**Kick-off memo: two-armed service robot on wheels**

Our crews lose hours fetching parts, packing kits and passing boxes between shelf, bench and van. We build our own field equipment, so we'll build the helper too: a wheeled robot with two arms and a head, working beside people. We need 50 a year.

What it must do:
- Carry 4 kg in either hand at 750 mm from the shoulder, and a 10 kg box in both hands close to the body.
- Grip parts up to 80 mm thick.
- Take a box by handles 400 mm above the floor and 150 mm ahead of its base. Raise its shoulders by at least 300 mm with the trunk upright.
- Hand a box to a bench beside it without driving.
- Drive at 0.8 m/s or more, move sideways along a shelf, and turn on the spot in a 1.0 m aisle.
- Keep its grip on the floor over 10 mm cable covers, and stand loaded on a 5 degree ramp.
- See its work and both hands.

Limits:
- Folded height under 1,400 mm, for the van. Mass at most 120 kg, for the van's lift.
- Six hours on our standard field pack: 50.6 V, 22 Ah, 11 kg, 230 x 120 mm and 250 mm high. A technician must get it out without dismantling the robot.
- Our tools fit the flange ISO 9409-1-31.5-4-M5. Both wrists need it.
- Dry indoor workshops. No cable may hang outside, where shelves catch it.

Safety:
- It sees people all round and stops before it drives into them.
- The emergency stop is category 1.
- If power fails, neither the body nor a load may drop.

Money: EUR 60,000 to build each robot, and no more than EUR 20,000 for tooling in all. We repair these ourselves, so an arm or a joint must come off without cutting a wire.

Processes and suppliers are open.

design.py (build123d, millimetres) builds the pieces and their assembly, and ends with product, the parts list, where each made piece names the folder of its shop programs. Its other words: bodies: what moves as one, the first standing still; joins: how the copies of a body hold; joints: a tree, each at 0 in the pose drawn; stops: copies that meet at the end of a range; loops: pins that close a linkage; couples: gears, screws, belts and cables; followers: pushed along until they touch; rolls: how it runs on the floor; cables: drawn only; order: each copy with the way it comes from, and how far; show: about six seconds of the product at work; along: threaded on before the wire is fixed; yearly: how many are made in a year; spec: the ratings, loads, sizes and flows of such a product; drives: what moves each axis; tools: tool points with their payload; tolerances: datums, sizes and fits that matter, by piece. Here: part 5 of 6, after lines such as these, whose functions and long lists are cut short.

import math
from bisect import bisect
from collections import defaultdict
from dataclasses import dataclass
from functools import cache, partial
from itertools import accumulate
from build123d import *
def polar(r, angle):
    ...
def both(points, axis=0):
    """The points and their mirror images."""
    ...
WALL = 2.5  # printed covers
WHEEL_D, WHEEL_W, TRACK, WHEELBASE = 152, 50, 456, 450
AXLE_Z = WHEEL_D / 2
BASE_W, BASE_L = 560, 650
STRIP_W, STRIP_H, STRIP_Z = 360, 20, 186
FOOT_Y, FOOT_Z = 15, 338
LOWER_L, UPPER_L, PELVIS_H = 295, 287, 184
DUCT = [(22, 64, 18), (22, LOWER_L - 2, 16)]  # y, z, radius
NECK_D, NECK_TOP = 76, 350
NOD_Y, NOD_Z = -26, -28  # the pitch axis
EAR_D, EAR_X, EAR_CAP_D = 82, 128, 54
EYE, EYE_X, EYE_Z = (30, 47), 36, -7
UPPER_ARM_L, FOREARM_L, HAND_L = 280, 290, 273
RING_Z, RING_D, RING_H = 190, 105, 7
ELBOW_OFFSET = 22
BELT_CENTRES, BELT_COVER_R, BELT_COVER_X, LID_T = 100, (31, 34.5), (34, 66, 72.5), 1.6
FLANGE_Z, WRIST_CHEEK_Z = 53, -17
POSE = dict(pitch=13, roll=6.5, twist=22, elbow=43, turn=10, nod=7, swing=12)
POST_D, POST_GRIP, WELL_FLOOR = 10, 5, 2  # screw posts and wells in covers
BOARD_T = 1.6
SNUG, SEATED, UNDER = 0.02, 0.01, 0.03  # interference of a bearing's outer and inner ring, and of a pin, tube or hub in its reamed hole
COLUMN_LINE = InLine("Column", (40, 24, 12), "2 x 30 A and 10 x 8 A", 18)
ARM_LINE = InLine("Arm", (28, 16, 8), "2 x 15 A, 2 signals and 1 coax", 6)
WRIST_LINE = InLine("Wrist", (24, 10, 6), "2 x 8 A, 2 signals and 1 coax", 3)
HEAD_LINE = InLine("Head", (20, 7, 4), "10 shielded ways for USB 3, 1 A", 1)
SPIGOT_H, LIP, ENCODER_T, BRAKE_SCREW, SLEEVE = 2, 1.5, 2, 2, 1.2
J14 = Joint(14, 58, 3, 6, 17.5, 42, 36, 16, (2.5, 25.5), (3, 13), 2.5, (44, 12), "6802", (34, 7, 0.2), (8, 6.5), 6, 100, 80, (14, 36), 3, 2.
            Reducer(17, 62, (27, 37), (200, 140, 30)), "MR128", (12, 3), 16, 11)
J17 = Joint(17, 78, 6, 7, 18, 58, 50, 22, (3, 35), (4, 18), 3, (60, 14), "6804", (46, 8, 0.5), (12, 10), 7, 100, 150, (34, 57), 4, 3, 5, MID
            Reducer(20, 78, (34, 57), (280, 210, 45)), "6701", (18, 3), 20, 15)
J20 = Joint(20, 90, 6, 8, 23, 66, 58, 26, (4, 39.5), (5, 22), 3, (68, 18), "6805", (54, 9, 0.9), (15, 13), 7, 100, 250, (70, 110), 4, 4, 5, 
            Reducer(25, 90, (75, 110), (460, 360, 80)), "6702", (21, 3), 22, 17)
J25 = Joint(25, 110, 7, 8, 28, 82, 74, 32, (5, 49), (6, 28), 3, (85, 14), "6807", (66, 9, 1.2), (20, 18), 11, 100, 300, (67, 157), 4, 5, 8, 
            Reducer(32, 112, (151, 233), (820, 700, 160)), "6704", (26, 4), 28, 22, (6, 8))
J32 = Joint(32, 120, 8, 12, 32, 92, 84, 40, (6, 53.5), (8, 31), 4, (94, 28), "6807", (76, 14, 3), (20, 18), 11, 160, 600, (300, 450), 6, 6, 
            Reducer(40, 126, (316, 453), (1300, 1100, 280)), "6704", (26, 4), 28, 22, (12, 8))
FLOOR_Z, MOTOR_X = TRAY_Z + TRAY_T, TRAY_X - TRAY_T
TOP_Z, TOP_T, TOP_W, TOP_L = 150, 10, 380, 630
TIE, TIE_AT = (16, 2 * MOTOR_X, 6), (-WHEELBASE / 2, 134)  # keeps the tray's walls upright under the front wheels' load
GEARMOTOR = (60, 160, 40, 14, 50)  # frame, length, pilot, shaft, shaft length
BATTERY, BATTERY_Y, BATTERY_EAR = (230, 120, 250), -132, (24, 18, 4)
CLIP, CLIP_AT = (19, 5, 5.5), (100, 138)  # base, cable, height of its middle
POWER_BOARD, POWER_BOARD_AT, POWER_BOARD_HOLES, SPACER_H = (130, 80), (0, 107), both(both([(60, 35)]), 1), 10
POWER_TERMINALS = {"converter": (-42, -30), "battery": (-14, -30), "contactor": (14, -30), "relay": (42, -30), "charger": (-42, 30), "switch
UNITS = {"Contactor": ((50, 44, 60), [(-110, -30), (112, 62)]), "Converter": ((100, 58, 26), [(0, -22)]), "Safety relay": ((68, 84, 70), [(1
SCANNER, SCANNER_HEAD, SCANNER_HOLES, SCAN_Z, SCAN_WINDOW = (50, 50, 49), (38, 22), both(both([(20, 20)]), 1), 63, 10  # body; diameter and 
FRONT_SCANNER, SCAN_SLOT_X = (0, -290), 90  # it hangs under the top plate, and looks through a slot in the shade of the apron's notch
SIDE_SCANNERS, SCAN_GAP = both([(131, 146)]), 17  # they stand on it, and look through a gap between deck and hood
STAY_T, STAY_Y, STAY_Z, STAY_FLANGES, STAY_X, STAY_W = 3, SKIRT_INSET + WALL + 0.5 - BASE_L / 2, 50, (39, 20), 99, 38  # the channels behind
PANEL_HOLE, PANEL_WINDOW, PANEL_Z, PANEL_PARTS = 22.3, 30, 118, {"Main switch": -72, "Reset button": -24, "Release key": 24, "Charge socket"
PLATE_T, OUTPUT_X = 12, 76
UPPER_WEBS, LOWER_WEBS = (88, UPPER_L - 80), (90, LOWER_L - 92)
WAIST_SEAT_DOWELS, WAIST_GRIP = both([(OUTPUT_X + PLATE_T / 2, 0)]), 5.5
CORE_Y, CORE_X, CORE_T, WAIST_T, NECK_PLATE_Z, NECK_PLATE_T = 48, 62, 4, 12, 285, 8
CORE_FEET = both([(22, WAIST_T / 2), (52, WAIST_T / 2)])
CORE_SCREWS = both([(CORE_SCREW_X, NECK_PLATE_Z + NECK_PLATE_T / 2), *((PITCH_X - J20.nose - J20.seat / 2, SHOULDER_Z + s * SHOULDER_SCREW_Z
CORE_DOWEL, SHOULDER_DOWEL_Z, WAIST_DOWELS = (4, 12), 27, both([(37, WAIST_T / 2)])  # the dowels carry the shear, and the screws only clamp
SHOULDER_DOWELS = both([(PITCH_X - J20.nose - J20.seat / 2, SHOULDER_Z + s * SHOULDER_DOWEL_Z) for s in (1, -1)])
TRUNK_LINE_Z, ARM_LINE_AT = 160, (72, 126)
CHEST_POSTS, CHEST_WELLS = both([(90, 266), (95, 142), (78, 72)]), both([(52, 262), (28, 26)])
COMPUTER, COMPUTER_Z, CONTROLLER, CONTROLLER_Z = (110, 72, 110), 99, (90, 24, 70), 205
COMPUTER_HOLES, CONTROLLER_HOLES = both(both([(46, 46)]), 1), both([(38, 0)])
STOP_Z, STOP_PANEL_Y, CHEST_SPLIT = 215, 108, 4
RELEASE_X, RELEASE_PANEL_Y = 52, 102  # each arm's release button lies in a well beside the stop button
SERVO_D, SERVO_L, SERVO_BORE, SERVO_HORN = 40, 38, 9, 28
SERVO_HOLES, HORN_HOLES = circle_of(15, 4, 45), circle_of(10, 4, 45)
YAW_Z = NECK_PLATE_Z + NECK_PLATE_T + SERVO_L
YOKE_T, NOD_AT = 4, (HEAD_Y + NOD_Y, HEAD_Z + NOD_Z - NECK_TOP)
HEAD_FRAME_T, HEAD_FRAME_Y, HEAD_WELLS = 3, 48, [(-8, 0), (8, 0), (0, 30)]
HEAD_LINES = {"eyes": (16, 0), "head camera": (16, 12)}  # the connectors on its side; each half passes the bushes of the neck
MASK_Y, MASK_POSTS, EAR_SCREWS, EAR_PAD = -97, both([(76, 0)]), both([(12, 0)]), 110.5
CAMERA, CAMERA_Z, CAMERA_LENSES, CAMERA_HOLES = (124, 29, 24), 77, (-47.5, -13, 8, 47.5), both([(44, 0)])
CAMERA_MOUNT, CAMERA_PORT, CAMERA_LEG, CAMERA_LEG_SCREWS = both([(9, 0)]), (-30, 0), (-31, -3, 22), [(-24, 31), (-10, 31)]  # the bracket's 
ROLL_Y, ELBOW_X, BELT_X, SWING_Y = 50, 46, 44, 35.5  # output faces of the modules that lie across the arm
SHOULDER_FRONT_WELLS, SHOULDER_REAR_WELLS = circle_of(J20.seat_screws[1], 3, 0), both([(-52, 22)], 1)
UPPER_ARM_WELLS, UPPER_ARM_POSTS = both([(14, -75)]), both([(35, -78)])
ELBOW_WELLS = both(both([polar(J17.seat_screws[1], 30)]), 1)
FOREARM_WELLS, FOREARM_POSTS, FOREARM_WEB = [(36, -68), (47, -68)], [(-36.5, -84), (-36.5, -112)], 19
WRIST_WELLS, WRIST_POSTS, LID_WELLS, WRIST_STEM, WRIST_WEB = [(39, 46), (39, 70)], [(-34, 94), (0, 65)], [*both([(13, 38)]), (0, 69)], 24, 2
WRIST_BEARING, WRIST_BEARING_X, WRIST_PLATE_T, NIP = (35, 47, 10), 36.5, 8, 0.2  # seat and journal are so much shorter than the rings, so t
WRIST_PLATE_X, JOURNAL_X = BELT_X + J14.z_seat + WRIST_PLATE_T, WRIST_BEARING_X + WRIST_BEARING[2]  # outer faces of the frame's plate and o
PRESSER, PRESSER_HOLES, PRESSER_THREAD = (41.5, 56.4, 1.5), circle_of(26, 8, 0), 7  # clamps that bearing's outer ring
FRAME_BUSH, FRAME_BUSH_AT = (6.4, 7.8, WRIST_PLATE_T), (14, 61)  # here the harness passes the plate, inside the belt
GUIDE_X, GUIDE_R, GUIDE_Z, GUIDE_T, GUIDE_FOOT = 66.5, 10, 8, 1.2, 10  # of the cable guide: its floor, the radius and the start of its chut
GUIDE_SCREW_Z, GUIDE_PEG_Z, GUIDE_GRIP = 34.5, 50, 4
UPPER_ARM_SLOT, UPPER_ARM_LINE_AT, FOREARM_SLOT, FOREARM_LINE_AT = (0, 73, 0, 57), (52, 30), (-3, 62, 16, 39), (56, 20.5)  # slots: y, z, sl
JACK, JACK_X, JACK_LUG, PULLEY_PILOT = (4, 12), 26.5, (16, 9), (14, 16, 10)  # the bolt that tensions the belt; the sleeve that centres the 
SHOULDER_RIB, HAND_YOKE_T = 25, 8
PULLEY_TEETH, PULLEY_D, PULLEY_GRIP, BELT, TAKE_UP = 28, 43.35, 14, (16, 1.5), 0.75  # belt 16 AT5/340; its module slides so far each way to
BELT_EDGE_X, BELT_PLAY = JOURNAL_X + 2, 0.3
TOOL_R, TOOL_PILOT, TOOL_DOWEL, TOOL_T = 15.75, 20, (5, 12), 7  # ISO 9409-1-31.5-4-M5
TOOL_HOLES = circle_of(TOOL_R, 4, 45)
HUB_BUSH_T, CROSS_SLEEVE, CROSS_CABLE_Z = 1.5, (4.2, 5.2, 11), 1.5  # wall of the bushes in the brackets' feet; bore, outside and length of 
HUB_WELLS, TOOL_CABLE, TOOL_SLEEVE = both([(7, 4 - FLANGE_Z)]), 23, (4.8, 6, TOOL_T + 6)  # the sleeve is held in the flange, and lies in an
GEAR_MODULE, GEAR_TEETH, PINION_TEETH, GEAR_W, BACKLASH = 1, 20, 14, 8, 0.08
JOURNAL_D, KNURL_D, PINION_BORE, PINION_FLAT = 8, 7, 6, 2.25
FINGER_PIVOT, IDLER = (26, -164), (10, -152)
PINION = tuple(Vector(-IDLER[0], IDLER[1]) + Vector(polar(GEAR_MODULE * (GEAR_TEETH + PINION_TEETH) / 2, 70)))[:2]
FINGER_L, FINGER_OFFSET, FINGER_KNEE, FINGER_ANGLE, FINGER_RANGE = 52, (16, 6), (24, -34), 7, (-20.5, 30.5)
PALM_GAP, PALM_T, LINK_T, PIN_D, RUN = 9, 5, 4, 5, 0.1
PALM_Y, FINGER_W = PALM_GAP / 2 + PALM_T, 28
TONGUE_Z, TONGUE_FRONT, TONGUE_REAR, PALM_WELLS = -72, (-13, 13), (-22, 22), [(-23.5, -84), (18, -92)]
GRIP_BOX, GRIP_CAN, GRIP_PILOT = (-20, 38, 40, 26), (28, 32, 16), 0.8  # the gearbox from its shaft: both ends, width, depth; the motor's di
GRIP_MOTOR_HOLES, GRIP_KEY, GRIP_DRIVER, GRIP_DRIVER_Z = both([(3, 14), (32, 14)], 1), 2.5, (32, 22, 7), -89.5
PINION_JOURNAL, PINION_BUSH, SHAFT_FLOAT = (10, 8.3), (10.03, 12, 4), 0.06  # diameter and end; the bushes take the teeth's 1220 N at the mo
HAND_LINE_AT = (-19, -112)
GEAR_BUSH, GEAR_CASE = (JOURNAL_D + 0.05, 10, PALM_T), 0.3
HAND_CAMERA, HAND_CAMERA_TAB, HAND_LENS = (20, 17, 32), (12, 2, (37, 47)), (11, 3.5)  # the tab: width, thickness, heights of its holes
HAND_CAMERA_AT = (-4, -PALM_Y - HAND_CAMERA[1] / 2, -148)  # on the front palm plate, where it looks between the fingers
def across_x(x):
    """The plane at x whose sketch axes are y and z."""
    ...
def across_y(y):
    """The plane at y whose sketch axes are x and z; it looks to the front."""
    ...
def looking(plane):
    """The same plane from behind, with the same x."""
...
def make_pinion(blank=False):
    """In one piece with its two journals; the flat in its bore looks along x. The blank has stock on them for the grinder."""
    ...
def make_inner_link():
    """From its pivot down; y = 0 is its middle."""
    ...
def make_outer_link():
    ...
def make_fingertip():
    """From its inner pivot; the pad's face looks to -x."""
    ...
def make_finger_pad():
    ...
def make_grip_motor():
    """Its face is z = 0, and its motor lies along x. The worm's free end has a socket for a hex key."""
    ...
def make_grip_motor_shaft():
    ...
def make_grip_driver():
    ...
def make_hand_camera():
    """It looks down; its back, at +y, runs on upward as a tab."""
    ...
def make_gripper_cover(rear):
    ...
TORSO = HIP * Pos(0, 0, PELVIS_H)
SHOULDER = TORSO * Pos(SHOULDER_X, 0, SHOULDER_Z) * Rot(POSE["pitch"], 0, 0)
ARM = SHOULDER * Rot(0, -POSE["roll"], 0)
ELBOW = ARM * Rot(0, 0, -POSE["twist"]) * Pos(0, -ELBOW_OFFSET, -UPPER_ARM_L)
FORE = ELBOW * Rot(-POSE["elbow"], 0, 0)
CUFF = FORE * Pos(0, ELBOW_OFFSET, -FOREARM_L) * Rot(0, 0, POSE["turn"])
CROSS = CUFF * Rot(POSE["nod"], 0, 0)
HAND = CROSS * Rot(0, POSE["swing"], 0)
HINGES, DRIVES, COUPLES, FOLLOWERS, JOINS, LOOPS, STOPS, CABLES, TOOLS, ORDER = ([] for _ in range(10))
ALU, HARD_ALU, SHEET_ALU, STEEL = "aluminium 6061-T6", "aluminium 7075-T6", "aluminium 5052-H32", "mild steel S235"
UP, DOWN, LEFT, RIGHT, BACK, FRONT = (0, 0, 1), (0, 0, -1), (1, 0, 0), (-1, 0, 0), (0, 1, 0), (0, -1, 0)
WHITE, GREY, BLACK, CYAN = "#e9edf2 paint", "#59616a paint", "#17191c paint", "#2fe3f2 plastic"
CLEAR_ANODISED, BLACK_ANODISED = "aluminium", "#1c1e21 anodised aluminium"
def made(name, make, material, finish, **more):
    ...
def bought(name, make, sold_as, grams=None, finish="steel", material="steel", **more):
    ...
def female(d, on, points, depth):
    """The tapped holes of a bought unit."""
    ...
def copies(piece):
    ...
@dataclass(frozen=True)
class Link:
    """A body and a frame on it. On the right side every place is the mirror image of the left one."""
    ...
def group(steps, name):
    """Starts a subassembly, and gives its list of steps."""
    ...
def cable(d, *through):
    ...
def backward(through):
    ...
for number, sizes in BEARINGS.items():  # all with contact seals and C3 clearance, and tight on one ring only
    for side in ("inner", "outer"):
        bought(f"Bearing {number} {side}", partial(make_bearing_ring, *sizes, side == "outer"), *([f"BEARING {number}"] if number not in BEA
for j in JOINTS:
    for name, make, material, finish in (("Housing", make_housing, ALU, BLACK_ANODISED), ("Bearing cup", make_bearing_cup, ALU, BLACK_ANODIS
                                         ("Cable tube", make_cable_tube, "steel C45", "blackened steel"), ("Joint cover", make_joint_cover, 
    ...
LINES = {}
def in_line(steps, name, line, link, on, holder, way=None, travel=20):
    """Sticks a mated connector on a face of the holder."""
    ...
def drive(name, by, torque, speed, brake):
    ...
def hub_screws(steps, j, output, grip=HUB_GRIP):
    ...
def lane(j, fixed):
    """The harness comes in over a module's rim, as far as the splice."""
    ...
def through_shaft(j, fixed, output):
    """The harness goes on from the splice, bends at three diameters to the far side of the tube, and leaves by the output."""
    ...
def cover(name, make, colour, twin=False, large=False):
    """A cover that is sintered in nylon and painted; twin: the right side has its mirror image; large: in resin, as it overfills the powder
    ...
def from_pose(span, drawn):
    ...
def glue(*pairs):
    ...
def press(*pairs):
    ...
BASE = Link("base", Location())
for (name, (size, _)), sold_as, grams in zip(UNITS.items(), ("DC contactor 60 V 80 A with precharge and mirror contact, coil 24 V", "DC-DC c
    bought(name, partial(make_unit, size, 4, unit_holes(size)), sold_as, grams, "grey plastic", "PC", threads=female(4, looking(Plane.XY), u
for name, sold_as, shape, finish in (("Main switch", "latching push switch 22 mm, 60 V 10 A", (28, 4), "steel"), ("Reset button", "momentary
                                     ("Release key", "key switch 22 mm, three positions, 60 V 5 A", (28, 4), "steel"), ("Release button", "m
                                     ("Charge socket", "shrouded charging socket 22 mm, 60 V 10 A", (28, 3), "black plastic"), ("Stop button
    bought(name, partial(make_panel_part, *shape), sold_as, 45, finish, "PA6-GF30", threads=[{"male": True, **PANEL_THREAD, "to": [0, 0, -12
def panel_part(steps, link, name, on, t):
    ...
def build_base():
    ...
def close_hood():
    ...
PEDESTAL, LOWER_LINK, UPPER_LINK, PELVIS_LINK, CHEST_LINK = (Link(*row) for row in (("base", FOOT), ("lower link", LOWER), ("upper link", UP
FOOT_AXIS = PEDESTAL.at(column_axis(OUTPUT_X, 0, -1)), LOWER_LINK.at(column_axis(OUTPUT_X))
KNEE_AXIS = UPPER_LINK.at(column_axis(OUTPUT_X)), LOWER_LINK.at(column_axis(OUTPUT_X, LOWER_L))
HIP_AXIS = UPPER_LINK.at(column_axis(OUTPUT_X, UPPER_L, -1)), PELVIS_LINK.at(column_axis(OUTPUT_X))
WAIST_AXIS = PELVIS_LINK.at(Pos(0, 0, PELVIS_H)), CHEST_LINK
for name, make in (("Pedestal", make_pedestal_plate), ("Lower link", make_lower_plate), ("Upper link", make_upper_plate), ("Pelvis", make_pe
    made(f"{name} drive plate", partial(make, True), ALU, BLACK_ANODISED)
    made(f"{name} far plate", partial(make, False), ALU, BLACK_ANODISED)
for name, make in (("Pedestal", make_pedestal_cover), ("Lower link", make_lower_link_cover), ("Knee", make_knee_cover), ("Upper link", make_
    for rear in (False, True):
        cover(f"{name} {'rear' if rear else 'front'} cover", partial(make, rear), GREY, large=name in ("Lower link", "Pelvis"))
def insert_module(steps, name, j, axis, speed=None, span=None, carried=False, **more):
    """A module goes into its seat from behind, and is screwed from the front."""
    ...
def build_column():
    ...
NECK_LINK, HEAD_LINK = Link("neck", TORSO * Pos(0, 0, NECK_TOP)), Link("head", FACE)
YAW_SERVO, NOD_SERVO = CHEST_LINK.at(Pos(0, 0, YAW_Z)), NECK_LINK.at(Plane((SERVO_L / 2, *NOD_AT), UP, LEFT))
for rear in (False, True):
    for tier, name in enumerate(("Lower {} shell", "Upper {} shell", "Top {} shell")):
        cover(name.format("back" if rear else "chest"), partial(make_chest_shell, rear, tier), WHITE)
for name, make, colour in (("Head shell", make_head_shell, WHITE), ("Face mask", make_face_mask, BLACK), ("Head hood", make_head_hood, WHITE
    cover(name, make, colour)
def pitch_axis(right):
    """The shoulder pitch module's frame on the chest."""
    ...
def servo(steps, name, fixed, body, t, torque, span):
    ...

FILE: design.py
def build_chest(arms):
    chest, front, back = CHEST_LINK, across_y(-CORE_Y - CORE_T), facing_back(CORE_Y + CORE_T)
    waist, seats = chest.mount(ORDER, "Waist plate", UP, 20), []
    hub_screws(ORDER, J25, chest, WAIST_GRIP)
    (s := group(ORDER, "chest frame")).append({"put": [plate := chest.put("Chest plate", Pos(0, -CORE_Y - CORE_T / 2, 0))]})
    for piece, z, points in (("Computer", COMPUTER_Z, COMPUTER_HOLES), ("Bus controller", CONTROLLER_Z, CONTROLLER_HOLES)):
        chest.mount(s, piece, BACK, 30, Plane((0, -CORE_Y, z), LEFT, BACK))
        chest.screws(s, 4, front, shifted(points, (0, z)), CORE_T)
    for arm in arms:
        fixed = pitch_axis(arm.right)
        in_line(s, f"{arm.side} shoulder", ARM_LINE, Link("chest", TORSO, arm.right), Plane((ARM_LINE_AT[0], -CORE_Y, ARM_LINE_AT[1]), DOWN, BACK), plate, travel=90)
        seats.append(fixed.put("Shoulder plate"))
        (seat := group(s, name := f"{arm.side} shoulder seat")).append({"put": [seats[-1]]})
        insert_module(seat, f"{arm.side} shoulder pitch", J20, (fixed, arm.shoulder_foot), 150, from_pose((-170, 170), POSE["pitch"]))
        chest.fit(s, f"@{name}", BACK, 110)
    (neck := group(s, "neck seat")).append({"put": [chest.put("Neck plate", Pos(0, 0, NECK_PLATE_Z))]})
    servo(neck, "head yaw", YAW_SERVO, "neck", NECK_PLATE_T, (2, 4), (-90, 90))
    chest.fit(s, "@neck seat", BACK, 110)
    chest.dowels(s, *CORE_DOWEL, front, SHOULDER_DOWELS, seats * 2)
    chest.screws(s, 4, front, CORE_SCREWS, CORE_T)
    chest.fit(ORDER, "@chest frame", FRONT, 120)
    chest.dowels(ORDER, *CORE_DOWEL, front, WAIST_DOWELS, [waist] * 2)
    chest.screws(ORDER, 4, front, CORE_FEET, CORE_T)
    (s := group(ORDER, "rear chest plate")).append({"put": [plate := chest.put("Chest plate", Pos(0, CORE_Y + CORE_T / 2, 0))]})
    in_line(s, "waist", COLUMN_LINE, chest, Plane((0, CORE_Y, TRUNK_LINE_Z), UP, FRONT), plate)
    chest.fit(ORDER, "@rear chest plate", BACK, 30)
    chest.dowels(ORDER, *CORE_DOWEL, back, swapped(SHOULDER_DOWELS + WAIST_DOWELS), seats * 2 + [waist] * 2)
    chest.screws(ORDER, 4, back, swapped(CORE_FEET + CORE_SCREWS), CORE_T)


def upper_shell(side):
    """Starts a subassembly: half of the collar is bonded on its shell."""
    (s := group(ORDER, f"{side} shell")).append({"put": [shell := CHEST_LINK.put(f"Upper {side} shell")]})
    glue((CHEST_LINK.mount(s, f"Top {side} shell", UP, 20), shell))
    return s


def close_chest():
    panel_part(s := upper_shell("back"), CHEST_LINK, "Stop button", Plane((0, STOP_PANEL_Y, STOP_Z), LEFT, BACK), 3)
    for x in (RELEASE_X, -RELEASE_X):
        panel_part(s, CHEST_LINK, "Release button", Plane((x, RELEASE_PANEL_Y, STOP_Z), LEFT, BACK), 3)
    CHEST_LINK.fit(ORDER, "@back shell", BACK, 130)
    CHEST_LINK.mount(ORDER, "Lower back shell", BACK, 130)
    CHEST_LINK.well_screws(ORDER, facing_back(CORE_Y + CORE_T), swapped(CHEST_WELLS), CORE_T + 0.5)
    CHEST_LINK.mount(ORDER, "Lower chest shell", FRONT, 130)
    upper_shell("chest")
    CHEST_LINK.fit(ORDER, "@chest shell", FRONT, 130)
    CHEST_LINK.tapping_screws(ORDER, facing_back(CHEST_SPLIT + POST_GRIP), swapped(CHEST_POSTS))


def build_head():
    neck, head, grip = NECK_LINK, HEAD_LINK, NECK_TOP - YAW_Z + YOKE_T
    neck.mount(ORDER, "Neck post", UP, 60)
    yoke = neck.mount(ORDER, "Neck yoke", UP, 20, Rot(0, 0, 180))
    press((neck.mount(ORDER, "Neck bush", UP, 8), yoke), (NOD_SERVO.mount(ORDER, "Neck bush", DOWN, 8, Pos(0, 0, -SERVO_L - YOKE_T)), yoke))
    neck.screws(ORDER, 3, Plane.XY.offset(YOKE_T), HORN_HOLES, grip, 9)
    horn = servo(ORDER, "head pitch", NOD_SERVO, "head", YOKE_T, (3, 6), (-25, 50))
    frame = head.mount(ORDER, "Head frame", LEFT, 50)
    press((horn.mount(ORDER, "Neck bush", UP, 8), frame))
    horn.screws(ORDER, 3, Plane.XY.offset(HEAD_FRAME_T), HORN_HOLES, HEAD_FRAME_T, 9)
    for name, at in HEAD_LINES.items():
        in_line(ORDER, name, HEAD_LINE, head, Plane((SERVO_L / 2 + HEAD_FRAME_T, *at), BACK, LEFT), frame)
    head.mount(ORDER, "Head shell", UP, 130)
    head.well_screws(ORDER, facing_back(HEAD_FRAME_Y), swapped(HEAD_WELLS), HEAD_FRAME_T + 0.5)
    (s := group(ORDER, "face")).append({"put": [mask := head.put("Face mask")]})
    glue((head.mount(s, "Eye matrix", BACK, 70, Pos(0, MASK_Y + 2, EYE_Z)), mask), (head.mount(s, "Visor", -VISOR_PLANE.z_dir, 80), mask))
    head.fit(ORDER, "@face", FRONT, 60)
    head.tapping_screws(ORDER, facing_back(MASK_SEAT + POST_GRIP), swapped(MASK_POSTS))
    (s := group(ORDER, "camera")).append({"put": [head.put("Camera bezel")]})
    glass = head.at(bezel_plane().offset(-2))
    glass.fit(s, [glass.put("Head camera"), *(glass.put("Camera lens", Pos(x, 0, 0)) for x in CAMERA_LENSES)], UP, 35)
    head.screws(s, 3, camera_back().offset(2), CAMERA_HOLES, 2)
    head.mount(s, "Camera bracket", camera_back().z_dir, 20)
    head.screws(s, 3, camera_back().offset(HEAD_FRAME_T), CAMERA_MOUNT, HEAD_FRAME_T)
    head.fit(ORDER, "@camera", UP, 100)
    head.screws(ORDER, 4, across_x(SERVO_L / 2 + 2 * HEAD_FRAME_T), CAMERA_LEG_SCREWS, HEAD_FRAME_T, HEAD_FRAME_T + 2.5)

    hood = head.mount(ORDER, "Head hood", UP, 130)
    for side in (1, -1):
        ear = head.at(ear_plane(side))
        ear.tapping_screws(ORDER, Plane.XY.offset(WELL_FLOOR), EAR_SCREWS)
        JOINS.append([ear.mount(ORDER, "Ear cap", UP, 20, Pos(0, 0, EAR_X - 2 - EAR_PAD)), hood, "snap"])


# ---------------------------------------------------------------- Assembly: the arms

WRIST_BALLS = "double-row angular contact ball bearing 3807-2RS {} x {} x {}, C0 7.8 kN".format(*WRIST_BEARING)
GRIP_DRIVE = "brushless worm gear motor 58 x 40 x 26, motor 28 x 32, 600:1, self-locking, 4.6 Nm rated and 8 Nm peak, 48 V 25 W, with Hall sensors"

for name, make in (("Shoulder bracket", make_shoulder_bracket), ("Upper arm bracket", make_upper_arm_bracket), ("Elbow bracket", make_elbow_bracket), ("Forearm bracket", make_forearm_bracket),
                   ("Wrist frame", make_wrist_frame), ("Wrist cross", make_wrist_cross), ("Hand yoke", make_hand_yoke)):
    made(name, make, HARD_ALU, BLACK_ANODISED)
    if name in ("Elbow bracket", "Forearm bracket"):
        made(f"{name} right", right_hand(make), HARD_ALU, BLACK_ANODISED)
for rear in (False, True):
    end = "rear" if rear else "front"
    for name, make in (("Shoulder", make_shoulder_cover), ("Upper arm", make_upper_arm_cover), ("Elbow", make_elbow_cover), ("Forearm", make_forearm_cover), ("Wrist", make_wrist_cover), ("Gripper", make_gripper_cover)):
        cover(f"{name} {end} cover", partial(make, rear), BLACK if name == "Gripper" else WHITE, twin=name != "Shoulder")
    cover(f"Hub {end} cap", partial(make_hub_cap, rear), WHITE)
cover("Belt lid", make_belt_lid, WHITE)
for name, make in (("Gripper base", make_gripper_base), ("Palm plate", make_palm_plate), ("Inner finger link", make_inner_link), ("Outer finger link", make_outer_link), ("Fingertip", make_fingertip)):
    made(name, make, HARD_ALU, BLACK_ANODISED)
for name, make in (("Finger gear", partial(make_gear, True)), ("Idler gear", partial(make_gear, False)), ("Grip pinion", make_pinion)):
    made(name, make, "case-hardening steel 16MnCr5", "blackened steel")  # cased to 58 HRC, which endures 1500 MPa on the flanks; the rated grip gives 1310, and closing at the peak 1758, which they bear for 6 million grips
bought("Light ring", make_light_ring, "LED ring in a polycarbonate diffuser, 105 x 7, 48 V 1 W", 8, CYAN, "PC")
bought("Wrist pulley", partial(make_pulley, True), f"timing pulley AT5, {PULLEY_TEETH} teeth, flanged, bore 16, six holes", 60, CLEAR_ANODISED, ALU)
bought("Plain wrist pulley", partial(make_pulley, False), f"timing pulley AT5, {PULLEY_TEETH} teeth, without flanges, bore 16, six holes", 55, CLEAR_ANODISED, ALU)
bought("Pulley pilot", partial(make_sleeve, *PULLEY_PILOT), "ground locating sleeve {} x {} x {}".format(*PULLEY_PILOT), 4)
bought("Jack bolt", partial(make_hex_bolt, *JACK), "ISO4017 M{}x{}".format(*JACK))
made("Cable guide", make_cable_guide, "PA12", "dark grey plastic")
bought("Frame bush", partial(make_sleeve, *FRAME_BUSH), f"nylon grommet bush for a {FRAME_BUSH[1]} mm hole", 0.2, "black plastic", "PA6")
made("Bearing presser", make_presser, "structural steel S355", "blackened steel")
bought("Wrist belt", make_belt, "timing belt 16 AT5/340, polyurethane with steel cords", 19, "black rubber", "TPU")
for side in ("inner", "outer"):
    bought(f"Wrist bearing {side}", partial(make_bearing_ring, *WRIST_BEARING, side == "outer"), WRIST_BALLS, 24 if side == "outer" else 14)
bought("Grip motor", make_grip_motor, GRIP_DRIVE, 230, BLACK_ANODISED, ALU, threads=female(3, Plane.XY, GRIP_MOTOR_HOLES, 9))
bought("Grip motor shaft", make_grip_motor_shaft, GRIP_DRIVE, 6)
bought("Grip driver", make_grip_driver, "cased brushless servo driver {} x {} x {}, 48 V 1 A, locked out under 36 V, CAN".format(*GRIP_DRIVER), 12, "grey plastic", "PC")
bought("Pinion bush", partial(make_sleeve, PINION_BUSH[0], PINION_BUSH[1] + UNDER, PINION_BUSH[2]), "PTFE-lined plain bush {} x {} x {}".format(PINION_JOURNAL[0], *PINION_BUSH[1:]), 1, "bronze")
bought("Finger pad", make_finger_pad, "plain rubber pad 16 x 32 x 2, self-adhesive", 1.2, "black rubber", "rubber")
bought("Hand camera", make_hand_camera, "colour camera module 20 x 17 x 32, GMSL2 with power over coax, 12 V 1 W", 25, "#0b0c0e plastic", ALU)
bought("Gear bush", partial(make_sleeve, GEAR_BUSH[0], GEAR_BUSH[1] + UNDER, PALM_T), f"PTFE-lined plain bush {JOURNAL_D} x {GEAR_BUSH[1]} x {PALM_T}", 1, "bronze")
for j, t in ((J20, DEEP_FOOT), (J17, DEEP_FOOT), (J14, CUFF_FOOT)):
    bought(f"Cable bush {j.spigot}", partial(make_sleeve, j.spigot - 2 * HUB_BUSH_T, j.spigot, t - SPIGOT_H), f"nylon grommet bush for a {j.spigot} mm hole", 0.5, "black plastic", "PA6")
for name, size in (("Wrist sleeve", CROSS_SLEEVE), ("Tool sleeve", TOOL_SLEEVE)):
    bought(name, partial(make_sleeve, *size), "silicone grommet sleeve {:g} x {:g} x {:g}, slit".format(*size), 0.2, "black rubber", "silicone")
for d, length in ((PIN_D, 18), (PIN_D, FINGER_W), TOOL_DOWEL):
    bought(f"Dowel {d}x{length}", partial(make_dowel, d, length), f"ISO2338 {d}x{length}")

class Arm:
    """The links of one arm, and the frames of its brackets and modules."""

    def __init__(self, side):
        self.side, self.right = side, side == "right"
        self.shoulder, self.upper, self.elbow, self.fore, self.cuff, self.cross, self.hand = (
            Link(f"{side} {name}", frame, self.right) for name, frame in (("shoulder", SHOULDER), ("upper arm", ARM), ("elbow link", ELBOW), ("forearm", FORE), ("wrist", CUFF), ("wrist cross", CROSS), ("hand", HAND)))
        self.shoulder_foot = self.shoulder.at(Plane((-SHOULDER_H, 0, 0), FRONT, LEFT))
        self.upper_foot = self.upper.at(Plane((0, 0, -UPPER_H), FRONT, UP))
        self.elbow_foot = self.elbow.at(Plane((0, ELBOW_OFFSET, ELBOW_H), LEFT, DOWN))
        self.fore_foot = self.fore.at(Pos(0, ELBOW_OFFSET, -FOREARM_H))
        self.cuff_foot = self.cuff.at(Plane((0, 0, CUFF_H), LEFT, DOWN))
        self.cross_foot = self.cross.at(Plane((CROSS_H, 0, 0), FRONT, RIGHT))
        self.hand_foot = self.hand.at(Plane((0, 0, -FLANGE_Z), FRONT, UP))
        self.roll = self.shoulder_foot.at(column_axis(ROLL_Y, SHOULDER_H, -1)), self.upper_foot.at(column_axis(ROLL_Y, UPPER_H))
        self.twist = self.upper_foot.at(looking(Plane.XY.offset(-J17.nose))), self.elbow_foot
        self.bend = self.elbow.at(column_axis(ELBOW_X)), self.fore.at(column_axis(ELBOW_X))
        self.turn = self.fore_foot.at(looking(Plane.XY.offset(-J14.nose))), self.cuff_foot
        self.nod = (motor := self.cuff.at(column_axis(BELT_X, BELT_CENTRES))), motor.at(Location(), f"{side} wrist pulley")
        self.swing = self.cross_foot.at(column_axis(SWING_Y, CROSS_H, -1)), self.hand_foot.at(column_axis(SWING_Y, FLANGE_Z))

    def covers(self, link, name, place=Location()):
        return [link.mount(ORDER, f"{name} {end} cover", way, 90, place) for end, way in (("rear", BACK), ("front", FRONT))]

    def bracket_with_module(self, foot, piece, name, j, axis, speed, span, way, sleeve=None):
        (s := group(ORDER, f"{self.side} {piece}")).append({"put": [bracket := foot.put(piece)]})
        insert_module(s, f"{self.side} {name}", j, axis, speed, span)
        if sleeve:
            press((foot.mount(s, "Wrist sleeve", sleeve.z_dir, 35, sleeve), bracket))
        foot.fit(ORDER, f"@{self.side} {piece}", way, 110)
        return bracket

    def bracket_on_output(self, foot, piece, j, t):
        """A bracket's foot on a module's output, with a bush round the cable."""
        bracket = foot.mount(ORDER, piece, UP, 30)
        hub_screws(ORDER, j, foot, t)
        press((foot.mount(ORDER, f"Cable bush {j.spigot}", UP, t, Pos(0, 0, SPIGOT_H)), bracket))
        return bracket

    def build_shoulder(self):
        self.bracket_on_output(self.shoulder_foot, "Shoulder bracket", J20, DEEP_FOOT)
        insert_module(ORDER, f"{self.side} shoulder roll", J20, self.roll, 150, from_pose(ROLL_RANGE, POSE["roll"]))
        self.covers(self.shoulder, "Shoulder", Rot(180 * self.right, 0, 0))
        self.shoulder.well_screws(ORDER, across_y(J20.nose - ROLL_Y), SHOULDER_FRONT_WELLS)
        self.shoulder.well_screws(ORDER, facing_back(-SHOULDER_RIB), swapped(SHOULDER_REAR_WELLS))

    def build_arm(self):
        bracket = self.bracket_with_module(self.upper_foot, "Upper arm bracket", "upper arm twist", J17, self.twist, 180, from_pose((-160, 160), POSE["twist"]), LEFT)
        hub_screws(ORDER, J20, self.roll[1])
        in_line(ORDER, f"{self.side} upper arm", ARM_LINE, self.upper_foot, slot_wall(UPPER_ARM_SLOT, *UPPER_ARM_LINE_AT), bracket, LEFT)
        shells = self.covers(self.upper, "Upper arm")
        self.upper.well_screws(ORDER, facing_back(UPPER_ARM_FACE), swapped(UPPER_ARM_WELLS))
        self.upper.tapping_screws(ORDER, facing_back(POST_GRIP), swapped(UPPER_ARM_POSTS))
        glue((self.upper.mount(ORDER, "Light ring", DOWN, 20, Pos(0, 0, RING_H / 2 - RING_Z)), shells[0]))

        self.bracket_on_output(self.elbow_foot, "Elbow bracket", J17, DEEP_FOOT)
        insert_module(ORDER, f"{self.side} elbow", J17, self.bend, 180, from_pose((-ELBOW_RANGE[1], -ELBOW_RANGE[0]), -POSE["elbow"]))
        self.covers(self.elbow, "Elbow")
        self.elbow.well_screws(ORDER, across_x(ELBOW_X - J17.nose), ELBOW_WELLS)

        bracket = self.bracket_with_module(self.fore_foot, "Forearm bracket", "forearm twist", J14, self.turn, 200, from_pose((-160, 160), -POSE["turn"]), LEFT)
        hub_screws(ORDER, J17, self.bend[1])
        in_line(ORDER, f"{self.side} forearm", WRIST_LINE, self.fore_foot, slot_wall(FOREARM_SLOT, *FOREARM_LINE_AT), bracket, LEFT)
        self.fore.mount(ORDER, "Forearm rear cover", BACK, 90)
        self.fore.mount(ORDER, "Forearm front cover", (0, *polar(1, 215)), 130, last=(FRONT, 2))
        self.fore.well_screws(ORDER, facing_back(ELBOW_OFFSET + FOREARM_WEB), swapped(FOREARM_WELLS))
        self.fore.tapping_screws(ORDER, facing_back(ELBOW_OFFSET + POST_GRIP), swapped(FOREARM_POSTS))

    def build_wrist(self):
        cuff, side = self.cuff, self.side
        frame = self.bracket_on_output(self.cuff_foot, "Wrist frame", J14, CUFF_FOOT)
        press((cuff.mount(ORDER, "Frame bush", LEFT, 12, across_x(WRIST_PLATE_X - WRIST_PLATE_T).location * Pos(*FRAME_BUSH_AT)), frame))
        motor = insert_module(ORDER, f"{side} wrist pulley", J14, self.nod)
        self.cuff_foot.mount(ORDER, "Jack bolt", UP, JACK[1] + 2, Pos(JACK_X, 0, CUFF_H - BELT_CENTRES + J14.reducer.d / 2 + JACK[1]))  # pushes the module along its slots
        outer, inner = cuff.fit(ORDER, [cuff.put("Wrist bearing outer", column_axis(WRIST_BEARING_X)), self.cross.put("Wrist bearing inner", column_axis(WRIST_BEARING_X))], LEFT, 20)
        cuff.mount(ORDER, "Bearing presser", LEFT, 20, across_x(JOURNAL_X))
        cuff.screws(ORDER, 2, across_x(JOURNAL_X + PRESSER[2]), PRESSER_HOLES, PRESSER[2] + NIP, PRESSER_THREAD)
        cross = self.bracket_with_module(self.cross_foot, "Wrist cross", "wrist swing", J14, self.swing, 200, from_pose((-90, 30), -POSE["swing"]), UP, Plane((-8.4, 0, CROSS_CABLE_Z), UP, RIGHT))
        hub = self.cross_foot.at(looking(Plane.XY.offset(CROSS_H - JOURNAL_X)))
        press((outer, frame), (inner, cross), (hub.mount(ORDER, "Pulley pilot", UP, 15, Pos(0, 0, -PULLEY_PILOT[2] / 2)), cross))
        pulleys = [self.nod[1].mount(ORDER, "Wrist pulley", UP, 25)]
        hub_screws(ORDER, J14, self.nod[1], PULLEY_GRIP)
        ORDER.append({"put": [belt := cuff.put("Wrist belt", column_axis(BELT_EDGE_X))], "in_place": "wound"})  # it hangs loose on the flanged pulley until the plain one is slid in
        pulleys.append(hub.mount(ORDER, "Plain wrist pulley", UP, 25))
        hub_screws(ORDER, J14, hub, PULLEY_GRIP)
        cuff.mount(ORDER, "Cable guide", LEFT, 30)
        cuff.screws(ORDER, 3, across_x(WRIST_PLATE_X + GUIDE_GRIP), [(0, GUIDE_SCREW_Z)], GUIDE_GRIP, travel=35)
        cuff.hinge(f"{side} wrist pitch", self.cross, LEFT, from_pose((-70, 70), POSE["nod"]))
        COUPLES.append({"follows": f"{side} wrist pulley", "drive": f"{side} wrist pitch", "between": pulleys, "belt": belt})
        drive(f"{side} wrist pitch", motor, (J14.torque[0], 18), 200, True)  # the driver holds the peak to what the belt's teeth bear

        yoke = self.hand_foot.mount(ORDER, "Hand yoke", LEFT, 90)
        hub_screws(ORDER, J14, self.swing[1])
        press((self.hand_foot.mount(ORDER, "Tool sleeve", DOWN, 15, Pos(TOOL_CABLE, 0, -6)), yoke))
        _, front = (self.hand.mount(ORDER, f"Hub {end} cap", way, 20, Rot(0, 0, 180 * self.right)) for end, way in (("rear", BACK), ("front", FRONT)))
        self.hand.well_screws(ORDER, facing_back(SWING_Y + 6), swapped(HUB_WELLS), 6)
        glue((front, yoke))  # on foam tape, and peeled off to reach the screws
        self.covers(cuff, "Wrist")
        cuff.well_screws(ORDER, facing_back(WRIST_WEB), swapped(WRIST_WELLS))
        cuff.tapping_screws(ORDER, facing_back(POST_GRIP), swapped(WRIST_POSTS))
        cuff.mount(ORDER, "Belt lid", LEFT, 40)
        cuff.well_screws(ORDER, across_x(WRIST_PLATE_X), LID_WELLS)

    def dowel(self, steps, link, d, length, x=0, z=0):
        return link.mount(steps, f"Dowel {d}x{length}", FRONT, length + 15, Plane((x, length / 2, z), LEFT, FRONT))

    def palm_plate(self, steps, y):
        """Starts a subassembly with a plate and its five bushes."""
        steps.append({"put": [plate := self.hand.put("Palm plate", Pos(0, y, 0))]})
        bushes = [self.hand.at(across_y(y + PALM_T / 2)).put("Gear bush", Pos(*p)) for p in both([FINGER_PIVOT, IDLER])]
        bushes.append(self.hand.at(across_y(math.copysign((PALM_GAP + PINION_BUSH[2]) / 2, y) + PINION_BUSH[2] / 2)).put("Pinion bush", Pos(*PINION)))
        press(*((bush, plate) for bush in self.hand.fit(steps, bushes, FRONT, 10)))
        return plate

    def build_gripper(self):
        hand, side = self.hand, self.side
        (s := group(ORDER, f"{side} gripper base")).append({"put": [base := hand.put("Gripper base", Pos(0, 0, -FLANGE_Z))]})
        press((hand.mount(s, "Dowel {}x{}".format(*TOOL_DOWEL), UP, 15, Pos(0, TOOL_R, -FLANGE_Z - TOOL_DOWEL[1] / 2)), base))
        hand.fit(ORDER, f"@{side} gripper base", DOWN, 20)
        hand.screws(ORDER, 5, looking(Plane.XY.offset(-FLANGE_Z - 6)), TOOL_HOLES, 6, TOOL_T, travel=40)
        rear = self.palm_plate(s := group(ORDER, f"{side} gripper"), PALM_Y - PALM_T / 2)

        # Four equal gears and the pinion: name, centre, and the one that it meshes with
        train = {"gripper": (FINGER_PIVOT, None), "outer idler": (IDLER, "gripper"), "inner idler": ((-IDLER[0], IDLER[1]), "outer idler"),
                 "inner finger": ((-FINGER_PIVOT[0], FINGER_PIVOT[1]), "inner idler"), "grip pinion": (PINION, "inner idler")}
        axles = {name: hand.at(Pos(x, 0, z), f"{side} {name}") for name, ((x, z), _) in train.items()}
        face = hand.at(Plane((PINION[0], PALM_Y, PINION[1]), UP, FRONT))
        phases, teeth = {"gripper": 0}, {name: PINION_TEETH if name == "grip pinion" else GEAR_TEETH for name in train}
        for name, ((x, z), mate) in list(train.items())[1:]:
            toward = math.degrees(math.atan2(z - train[mate][0][1], x - train[mate][0][0]))
            phases[name] = toward + 180 + (180 + (toward - phases[mate]) * GEAR_TEETH) / teeth[name]
        motor = face.fit(s, [face.put("Grip motor"), axles["grip pinion"].put("Grip motor shaft", across_y(PALM_Y - 4).location * Rot(0, 0, phases["grip pinion"]))], DOWN, 30)
        face.screws(s, 3, Plane.XY.offset(PALM_T), GRIP_MOTOR_HOLES, PALM_T, 9)
        glue((hand.mount(s, "Grip driver", FRONT, 20, Plane((0, PALM_GAP / 2, GRIP_DRIVER_Z), LEFT, FRONT)), rear))  # on heat-conducting tape
        gears = {}
        for name, (_, mate) in train.items():
            axle, piece = axles[name], "Grip pinion" if name == "grip pinion" else "Idler gear" if "idler" in name else "Finger gear"
            gears[name] = axle.mount(s, piece, FRONT, 30, across_y(0).location * Rot(0, 0, phases[name]))
            hand.hinge(f"{side} {name}", axle, FRONT, None if mate else from_pose(FINGER_RANGE, FINGER_ANGLE))
            if mate:
                COUPLES.append({"follows": f"{side} {name}", "drive": f"{side} {mate}", "ratio": -GEAR_TEETH / teeth[name], "between": [gears[name], gears[mate]]})
        drive(f"{side} gripper", motor, (5, 9), 55, True)  # each finger presses with 48 N, and with 87 N at the peak, at which it closes; the worm is its brake
        front = self.palm_plate(group(s, f"{side} front palm"), PALM_T / 2 - PALM_Y)
        hand.fit(s, f"@{side} front palm", FRONT, 30)

        for name, finger, turn in (("gripper", "outer", 0), ("inner finger", "inner", 180)):
            root, lean = hand.at(Rot(0, 0, turn)), Rot(0, -FINGER_ANGLE, 0)
            crank = root.at(Pos(FINGER_PIVOT[0], 0, FINGER_PIVOT[1]) * lean, f"{side} {name}")
            strut = root.at(Pos(knuckle()[0], 0, knuckle()[1]) * lean, f"{side} {finger} strut")
            tip = crank.at(Pos(0, 0, -FINGER_L) * lean.inverse(), f"{side} {finger} tip")
            strut.mount(s, "Outer finger link", LEFT, 40)
            pin = self.dowel(s, root, PIN_D, 18, *knuckle())
            links = [crank.mount(s, "Inner finger link", way, 20, Pos(Vector(way) * (FINGER_W - LINK_T) / 2)) for way in (FRONT, BACK)]
            fingertip = tip.mount(s, "Fingertip", DOWN, 40)
            pivot = self.dowel(s, crank, PIN_D, FINGER_W, 0, -FINGER_L)
            press((pin, front), (pin, rear), (self.dowel(s, tip, PIN_D, 18, *FINGER_OFFSET), fingertip), *((link, axle) for link in links for axle in (gears[name], pivot)))
            glue((tip.mount(s, "Finger pad", RIGHT, 10), fingertip))
            hand.hinge(strut.body, strut, FRONT)
            crank.hinge(tip.body, tip, FRONT)
            LOOPS.append({"between": [strut.body, tip.body], "at": strut.point(0, 0, -FINGER_L), "axis": strut.way(*FRONT)})
        hand.fit(ORDER, f"@{side} gripper", DOWN, 40)
        hand.screws(ORDER, 4, across_y(-PALM_Y), [(x, TONGUE_Z) for x in TONGUE_FRONT], PALM_T, PALM_GAP)
        hand.screws(ORDER, 4, facing_back(PALM_Y), [(TONGUE_Z, x) for x in TONGUE_REAR], PALM_T, PALM_GAP)

        hand.mount(ORDER, "Hand camera", FRONT, 30, Pos(*HAND_CAMERA_AT) * Rot(0, 0, 180 * self.right))
        hand.screws(ORDER, 3, across_y(-PALM_Y - HAND_CAMERA_TAB[1]), HAND_CAMERA_HOLES, HAND_CAMERA_TAB[1], PALM_T)
        in_line(ORDER, f"{side} hand", WRIST_LINE, hand, Plane((HAND_LINE_AT[0], -PALM_Y, HAND_LINE_AT[1]), DOWN, FRONT), front)
        hand.mount(ORDER, "Gripper rear cover", BACK, 60)
        hand.mount(ORDER, "Gripper front cover", FRONT, 50)
        hand.well_screws(ORDER, across_y(-PALM_Y), PALM_WELLS, PALM_T + 0.5)
        hand.well_screws(ORDER, facing_back(PALM_Y), swapped(PALM_WELLS), PALM_T + 0.5)
        TOOLS.append({"on": fingertip, "at": hand.point(0, 0, 20 - HAND_L), "payload_kg": 4})


ARMS = Arm("left"), Arm("right")
build_base()
build_column()
close_hood()
build_chest(ARMS)
for arm in ARMS:
    arm.build_shoulder()
close_chest()
build_head()
for arm in ARMS:
    arm.build_arm()
    arm.build_wrist()
    arm.build_gripper()


# ---------------------------------------------------------------- Cables

COAX = 1.13  # the hand camera's; between the shoulder and the wrist it lies in the harness


def route(link, *points):
    """Points (x, y, z, way) of a cable on one link."""
    return [link.via(p[:3], p[3]) for p in points]


def terminal(name, pole=0):
    x, y = shifted([POWER_TERMINALS[name]], (POWER_BOARD_AT[0] + pole, POWER_BOARD_AT[1]))[0]
    top = FLOOR_Z + SPACER_H + BOARD_T
    return route(BASE, (x, y, top, UP), (x, y, top + 20, UP))


def joint_to_joint(d, j, axis, *onward):
    cable(d, *through_shaft(j, *axis), *onward)


def to_service_plate(part, x):
    """Over the rocking axle and past its hangers."""
    end = -PANEL_PARTS[part]
    return route(BASE, (x, 180, 143, BACK), (x, 250, 143, BACK), ((x + end) / 2, 279, 124, (end - x, 20, -18)), (end, -STAY_Y - 30, PANEL_Z, BACK))


def wire_base():
    tops = {name: FLOOR_Z + size[2] for name, (size, _) in UNITS.items()}
    first, second = ((*at, tops["Contactor"]) for at in UNITS["Contactor"][1])
    for k in (-3.6, 3.6):  # one single core of 10 mm2 for each pole
        cable(6, *terminal("battery", k), *route(BASE, (40, 104 - k, 112, (1, 0.5, 0)), (74 + k, 116, TOP_Z + 5, UP), (86 + k, 80, 188, FRONT), (88 + k, -10, 200, FRONT), (88 + k, BATTERY_Y + BATTERY[1] / 2, 232, FRONT)))
    cable(6, *terminal("contactor", -3.6), *route(BASE, (-60, 20, 128, (-1, -1, 0)), (first[0] - 12, *first[1:], DOWN)))
    cable(6, *route(BASE, (first[0] + 12, *first[1:], UP), (-50, -12, 138, LEFT), (50, 40, 138, (1, 0.6, 0)), (second[0] + 12, *second[1:], DOWN)))
    cable(6, *terminal("contactor", 3.6), *route(BASE, (55, 70, 124, LEFT), (second[0] - 12, *second[1:], DOWN)))
    cable(5, *terminal("converter"), *route(BASE, (-42, 30, 92, FRONT), (-42, -5, tops["Converter"], DOWN)))
    cable(4, *terminal("relay"), *route(BASE, (75, 35, 130, (1, -1, 0)), (110, 0, tops["Safety relay"], DOWN)))
    for x, name, part in ((1, "switch", "Main switch"), (-1, "charger", "Charge socket")):
        cable(4, *terminal(name), *to_service_plate(part, 72 * x))
        cable(5, *terminal("wheels"), *route(BASE, (90 * x, 110, 122, (x, 0, 0)), (146 * x, 50, 122, FRONT), (146 * x, -175, 122, FRONT), (110 * x, -WHEELBASE / 2, AXLE_Z + GEARMOTOR[0] / 2, DOWN)))
        clip = [(CLIP_AT[0] * x, CLIP_AT[1] + y, FLOOR_Z + CLIP[2], BACK) for y in (-10, 10)]
        cable(CLIP[1], *terminal("wheels"), *route(BASE, (60 * x, 112, 98, (x, -0.4, 0)), (CLIP_AT[0] * x, 102, 66, DOWN), *clip), *route(Link("rocker", Location()), (70 * x, (WHEELBASE - GEARMOTOR[0]) / 2, AXLE_Z, BACK)))
    cable(4, *terminal("wheels"), *route(BASE, (-60, 100, 110, (-1, -0.6, 0)), (*UNITS["Braking clamp"][1][0], tops["Braking clamp"], DOWN)))
    cable(3, *route(BASE, (40, -40, tops["Converter"], UP), (62, -40, 125, (1, 0, 1)), (100, -40, tops["Safety relay"], DOWN)))
    cable(3, *route(BASE, (120, -40, tops["Safety relay"], UP), (80, -56, 138, RIGHT), (-60, -48, 128, RIGHT), (-100, -42, tops["Contactor"], DOWN)))
    cable(3, *route(BASE, (124, 20, tops["Safety relay"], UP), (126, 36, 124, BACK), (126, 50, tops["Contactor"], DOWN)))
    relay = tops["Safety relay"]
    cable(2, *route(BASE, (88, 24, relay, UP), (62, 80, 141, BACK)), *to_service_plate("Reset button", 50))
    cable(2, *route(BASE, (82, 12, relay, UP), (0, 60, 141, (-1, 1, 0))), *to_service_plate("Release key", -50))
    cable(2, *terminal("release"), *route(BASE, (0, 150, 130, (-1, 0.6, 0.3))), *to_service_plate("Release key", -50))
    for start in ((-30, -5, tops["Converter"], UP), (110, 20, tops["Safety relay"], UP)):  # 24 V and the three stop pairs join the column's harness
        cable(3, *route(BASE, start, (-22, FOOT_Y - 4, TOP_Z, UP)), *lane(J32, FOOT_AXIS[0]))
    cable(4, *route(BASE, (136, -44, relay, UP), (132, -90, 140, FRONT), (128, -190, 146, FRONT), (112, TIE_AT[0], 146, (-0.5, -1, 0)), (70, -268, 132, (-1, -0.7, -0.3)), (SCANNER[0] / 2, FRONT_SCANNER[1], 125, RIGHT)))
    for (x, y), start in zip(SIDE_SCANNERS, ((100, 26, relay, UP), (82, 0, relay, UP))):
        side = math.copysign(1, x)
        cable(4, *route(BASE, start, (50 * side, 96, 138, (0, 1, 0)), (50 * side, 124, TOP_Z + 5, UP), (76 * side, 136, 182, (side, 0, 0)), (x - side * SCANNER[0] / 2, y, 182, (side, 0, 0))))
    across = (82, -24, relay, UP), (50, -56, 138, RIGHT), (-70, -58, 138, RIGHT)
    for x, to_front, to_rear in ((1, [(140, -30, relay, UP)], [(138, 10, relay, UP)]), (-1, across, [(82, -10, relay, UP), (0, 40, 120, RIGHT)])):  # safe torque off and the encoder's signal, for each wheel
        cable(3, *route(BASE, *to_front, (130 * x, -92, 130, FRONT), (130 * x, -175, 126, FRONT), (96 * x, -WHEELBASE / 2, AXLE_Z + GEARMOTOR[0] / 2, DOWN)))
        cable(3, *route(BASE, *to_rear, (138 * x, 90, 116, BACK), (134 * x, 150, 92, BACK)), *route(Link("rocker", Location()), (110 * x, (WHEELBASE - GEARMOTOR[0]) / 2, AXLE_Z, BACK)))
    cable(3, *route(BASE, (30, -22, tops["Converter"], UP), (30, 2, TOP_Z, UP), (70, -55, 178, LEFT), (144, -110, 180, FRONT), (125, -205, 180, (-1, -1, 0)), (0, -290, STRIP_Z, FRONT), (0, 1.5 - BASE_L / 2, STRIP_Z, FRONT)))

def wire_column():
    x, out = OUTPUT_X + PLATE_T + 7, OUTPUT_X + PLATE_T - 3
    cable(8, *terminal("column"), *route(BASE, (20, 80, 112, FRONT), (-30, FOOT_Y + 5, TOP_Z, UP)), *lane(J32, FOOT_AXIS[0]))
    joint_to_joint(8, J32, FOOT_AXIS, *route(LOWER_LINK, (x, 0, 26, UP), (x, DUCT[0][0], 90, UP)), LINES["lower link"][0])
    cable(8, LINES["lower link"][1], *route(LOWER_LINK, (x, DUCT[0][0], LOWER_L - 90, UP), (x, 0, LOWER_L - 26, UP)), *backward(through_shaft(J32, *KNEE_AXIS)))
    below, above = route(UPPER_LINK, *((-31, 23, z, UP) for z in UPPER_WEBS))
    cable(8, *backward(lane(J32, KNEE_AXIS[0])), below, LINES["upper link"][0])
    cable(8, LINES["upper link"][1], above, *lane(J32, HIP_AXIS[0]))
    joint_to_joint(8, J32, HIP_AXIS, *route(PELVIS_LINK, (x, 0, 26, UP), (x, 0, 62, UP), (out - 9, 0, PELVIS_H + J25.z_lane, RIGHT)), *lane(J25, WAIST_AXIS[0]))
    joint_to_joint(8, J25, WAIST_AXIS, *route(CHEST_LINK, (0, 18, 21, (0, 1, 0.3)), (0, 36, 46, UP)), LINES["waist"][0])
    cable(8, LINES["waist"][1], *route(CHEST_LINK, (0, CONTROLLER[1] - CORE_Y, 210, FRONT)))


def wire_chest():
    chest, face, top = CHEST_LINK, CONTROLLER[1] - CORE_Y, CONTROLLER_Z + CONTROLLER[2] / 2
    cable(4, *route(chest, (-25, -36, CONTROLLER_Z - CONTROLLER[2] / 2, DOWN), (-25, -36, COMPUTER_Z + COMPUTER[0] / 2, DOWN)))
    cable(3, *route(chest, (0, STOP_PANEL_Y - 30, STOP_Z, FRONT), (0, 64, 238, UP), (0, CORE_Y, 258, FRONT), (0, face, 225, FRONT)))
    for s in (1, -1):
        cable(2, *route(chest, (s * RELEASE_X, RELEASE_PANEL_Y - 30, STOP_Z, FRONT), (s * 42, 60, 232, (-s, 0, 1.5)), (s * 18, CORE_Y, 258, FRONT), (s * 18, face, 225, FRONT)))
    cable(3, *route(chest, (27, -36, top, UP), (27, 0, NECK_PLATE_Z, UP), (27, 0, NECK_PLATE_Z + 14, UP), (SERVO_D / 2, 0, NECK_PLATE_Z + 26, RIGHT)))
    up_the_neck = [chest.via((0, 0, NECK_PLATE_Z), UP), *route(NECK_LINK, (0, 0, YOKE_T, UP), (0, 11, 15, BACK), (-14, 24, 24, (-1, 0, 1)))]
    into_the_head = [*route(NECK_LINK, (-33, NOD_AT[0] + 16, NOD_AT[1], FRONT), (-SERVO_L / 2 - YOKE_T, *NOD_AT, LEFT)), *route(HEAD_LINK, (SERVO_L / 2 + HEAD_FRAME_T, NOD_Y, NOD_Z, LEFT), (34, NOD_Y + 6, NOD_Z + 12, (0, 0.6, 1)))]
    cable(2.5, chest.via((10, -36, top), UP), *up_the_neck, NECK_LINK.via((-12, NOD_AT[0] + SERVO_D / 2, NOD_AT[1]), FRONT))
    usb = [[chest.via((x, -10, COMPUTER_Z + COMPUTER[0] / 2), UP), *up_the_neck, *into_the_head] for x in (42, -42)]
    for d, lead, name in zip((2.5, 3.5), usb, HEAD_LINES):
        cable(d, *lead, LINES[name][0])
    cable(2.5, LINES["eyes"][1], *route(HEAD_LINK, (37, 36, 0, LEFT), (48, 20, 0, FRONT), (40, -45, -4, (-0.4, -1, 0)), (0, MASK_Y + 12, EYE_Z, FRONT)))
    camera = HEAD_LINK.at(bezel_plane())
    cable(3.5, LINES["head camera"][1], *route(HEAD_LINK, (37, 36, 12, LEFT), (48, 20, 12, FRONT), (42, -35, 10, FRONT), (20, -54, 10, RIGHT), (0, -30, 40, UP), (0, -30, 62, UP), (-20, -55, 92, (-0.5, -1, 0))), camera.via((*CAMERA_PORT, -CAMERA[2] - 2), UP))


def wire_arm(arm):
    pitch, hand, chest = pitch_axis(arm.right), arm.hand, Link("chest", TORSO, arm.right)
    shoulder, upper, fore, palm = (LINES[f"{arm.side} {name}"] for name in ("shoulder", "upper arm", "forearm", "hand"))
    cable(5, *route(chest, (CONTROLLER[0] / 2, -36, 180, LEFT)), shoulder[0])
    cable(COAX, *route(chest, (50, -20, COMPUTER_Z + COMPUTER[0] / 2, UP), (62, -32, 166, (1, -1, 0))), shoulder[0])
    cable(5, shoulder[1], *route(chest, (70, -24, 94, BACK), (66, -3, 116, UP)), *lane(J20, pitch))
    joint_to_joint(5, J20, (pitch, arm.shoulder_foot), *route(arm.shoulder_foot, (0, 0, 8, UP), (-20, 0, 23, RIGHT)), *lane(J20, arm.roll[0]))
    joint_to_joint(5, J20, arm.roll, *route(arm.upper_foot, (ROLL_Y + 10.3, 0, UPPER_H - 15, DOWN), (ROLL_Y + 10.3, 0, 137, DOWN)), upper[0])
    cable(5, upper[1], *lane(J17, arm.twist[0]))
    cable(1.5, *backward(lane(J17, arm.twist[0])), *route(arm.upper_foot, (42, 0, 82, UP), (24, 20, 88, (-1, 1, 0)), (0, 43, 66, DOWN), (0, 46, 8, DOWN), (0, RING_D / 2 - WALL, -J17.nose, BACK)))
    joint_to_joint(5, J17, arm.twist, *route(arm.elbow_foot, (0, 0, DEEP_FOOT, UP), (-18, 11, 33, (-1, 0.6, 1))), *lane(J17, arm.bend[0]))
    joint_to_joint(4, J17, arm.bend, *route(arm.fore_foot, (ELBOW_X + 13.2, 4 - ELBOW_OFFSET, FOREARM_H - 14, (0, 0.3, -1)), (ELBOW_X + 13, -13.5, 103, (-0.1, 0.4, -1))), fore[0])
    cable(4, fore[1], *route(arm.fore_foot, (ELBOW_X - 1, FOREARM_SLOT[0], FOREARM_SLOT[1] - 1, RIGHT), (31, -2.5, 65.5, (-1, 0.2, 0.2))), lane(J14, arm.turn[0])[1])
    # The harness passes beside the pitch module, which has a branch of it, and goes through the frame's bush and down the guide; so it meets neither pulley
    trough, chute, foot = GUIDE_X + J14.harness / 2, GUIDE_R + J14.harness / 2, route(arm.cuff_foot, (0, 0, CUFF_FOOT, UP))
    cable(3, *foot, *route(arm.cuff_foot, (-11, 0, 17, (-1, 0, 0.3))), *lane(J14, arm.nod[0]))
    beside = route(arm.cuff, (-1, 16, 136, (0, 1, -0.8)), (-1, 33, 103, DOWN), (8, 25, 75, (0.8, -0.6, -1)), *((x, *FRAME_BUSH_AT, LEFT) for x in (WRIST_PLATE_X - WRIST_PLATE_T - 3, WRIST_PLATE_X + 4)))
    guided = route(arm.cuff, (trough, 0, GUIDE_SCREW_Z + 6, DOWN), (trough, 0, GUIDE_Z, DOWN), (trough - chute, 0, GUIDE_Z - chute, RIGHT))
    joint_to_joint(4, J14, arm.turn, *foot, *beside, *guided, *route(arm.cross_foot, (3, 0, -9, UP), (-8, 0, CROSS_CABLE_Z, RIGHT), (-25.5, 0, CROSS_CABLE_Z, RIGHT)), *lane(J14, arm.swing[0])[1:])
    down = route(arm.hand_foot, (SWING_Y + 5, 0, FLANGE_Z - 9, DOWN), (SWING_Y + 3, 0, 22, DOWN), (TOOL_CABLE, 0, TOOL_T, DOWN), (TOOL_CABLE, 0, -6, DOWN))
    joint_to_joint(4, J14, arm.swing, *down, *route(hand, (-9, -19, -82, (-0.6, 0.3, -1))), palm[0])
    edge, y, low = GRIP_DRIVER[0] / 2, (PALM_GAP - GRIP_DRIVER[2]) / 2, GRIP_DRIVER_Z - GRIP_DRIVER[1] / 2
    cable(2.5, palm[1], *route(hand, (-26, -12.5, -133, (-1, 0.3, 0)), (-31.5, -6, -124, UP), (-27, y, -102, (1, 0, 1.5)), (-edge, y, GRIP_DRIVER_Z, LEFT)))
    cable(COAX, palm[1], *route(hand, (HAND_CAMERA_AT[0] - HAND_CAMERA[0] / 2, -16, -138, LEFT)))
    cable(2.5, *route(hand, (edge, y, low + 18, LEFT), (30.5, 8, -80, BACK), (21, 22, -79, (-1, 0.5, 0)), (PINION[0] + GRIP_CAN[0] / 2, PALM_Y + GRIP_CAN[2], -78, RIGHT)))


wire_base()
wire_column()
wire_chest()
for arm in ARMS:
    wire_arm(arm)

if __name__ == "__main__":
    assembly = Compound(children=[
        *copies("Chassis tray"),  # Chassis tray
        *copies("Wheel motor"),  # Wheel motor
        *copies("Wheel motor shaft"),  # Wheel motor shaft
        *copies("Screw M5x12"),  # Screw M5x12
        *copies("Contactor"),  # Contactor
        *copies("Screw M4x10"),  # Screw M4x10
        *copies("Converter"),  # Converter
        *copies("Safety relay"),  # Safety relay
        *copies("Braking clamp"),  # Braking clamp
        *copies("Board spacer"),  # Board spacer
        *copies("Screw M3x8"),  # Screw M3x8
        *copies("Power board"),  # Power board
        *copies("Screw M3x6"),  # Screw M3x6
        *copies("Chassis post"),  # Chassis post
        *copies("Screw M6x14"),  # Screw M6x14
        *copies("Chassis tie"),  # Chassis tie
        *copies("Cable clip"),  # Cable clip
        *copies("Top plate"),  # Top plate
        *copies("Scanner"),  # Scanner
        *copies("Screw M3x16"),  # Screw M3x16
        *copies("Rocking axle"),  # Rocking axle
        *copies("Axle ear"),  # Axle ear
        *copies("Screw M6x20"),  # Screw M6x20
        *copies("Screw M5x16"),  # Screw M5x16
        *copies("Pivot block"),  # Pivot block
        *copies("Screw M6x30"),  # Screw M6x30
        *copies("Pivot bush"),  # Pivot bush
        *copies("Hanger"),  # Hanger
        *copies("Dowel 6x20"),  # Dowel 6x20
        *copies("Buffer"),  # Buffer
        *copies("Pivot pin"),  # Pivot pin
        *copies("Set screw"),  # Set screw
        *copies("Plunger"),  # Plunger
        *copies("Plunger pin"),  # Plunger pin
        *copies("Lock nut"),  # Lock nut
        *copies("Panel stay"),  # Panel stay
        *copies("Service plate"),  # Service plate
        *copies("Main switch"),  # Main switch
        *copies("Panel nut"),  # Panel nut
        *copies("Reset button"),  # Reset button
        *copies("Release key"),  # Release key
        *copies("Charge socket"),  # Charge socket
        *copies("Deck post"),  # Deck post
        *copies("Screw M4x16"),  # Screw M4x16
        *copies("Pedestal drive plate"),  # Pedestal drive plate
        *copies("Housing 32"),  # Housing 32
        *copies("Dowel 6x50"),  # Dowel 6x50
        *copies("Bearing 6807 outer"),  # Bearing 6807 outer
        *copies("Bearing 6807 inner"),  # Bearing 6807 inner
        *copies("Stator 32"),  # Stator 32
        *copies("Rotor shaft 32"),  # Rotor shaft 32
        *copies("Wave generator 32"),  # Wave generator 32
        *copies("Tube seal 32"),  # Tube seal 32
        *copies("Bearing 6704 outer"),  # Bearing 6704 outer
        *copies("Bearing 6704 inner"),  # Bearing 6704 inner
        *copies("Rotor 32"),  # Rotor 32
        *copies("Bearing cup 32"),  # Bearing cup 32
        *copies("Wave spring 47"),  # Wave spring 47
        *copies("Lead sleeve 6"),  # Lead sleeve 6
        *copies("Screw M4x35"),  # Screw M4x35
        *copies("Brake body 32"),  # Brake body 32
        *copies("Brake disc 32"),  # Brake disc 32
        *copies("Screw M2x20"),  # Screw M2x20
        *copies("Motor encoder ring 32"),  # Motor encoder ring 32
        *copies("Reducer ring 32"),  # Reducer ring 32
        *copies("Reducer output 32"),  # Reducer output 32
        *copies("Dowel 6x14"),  # Dowel 6x14
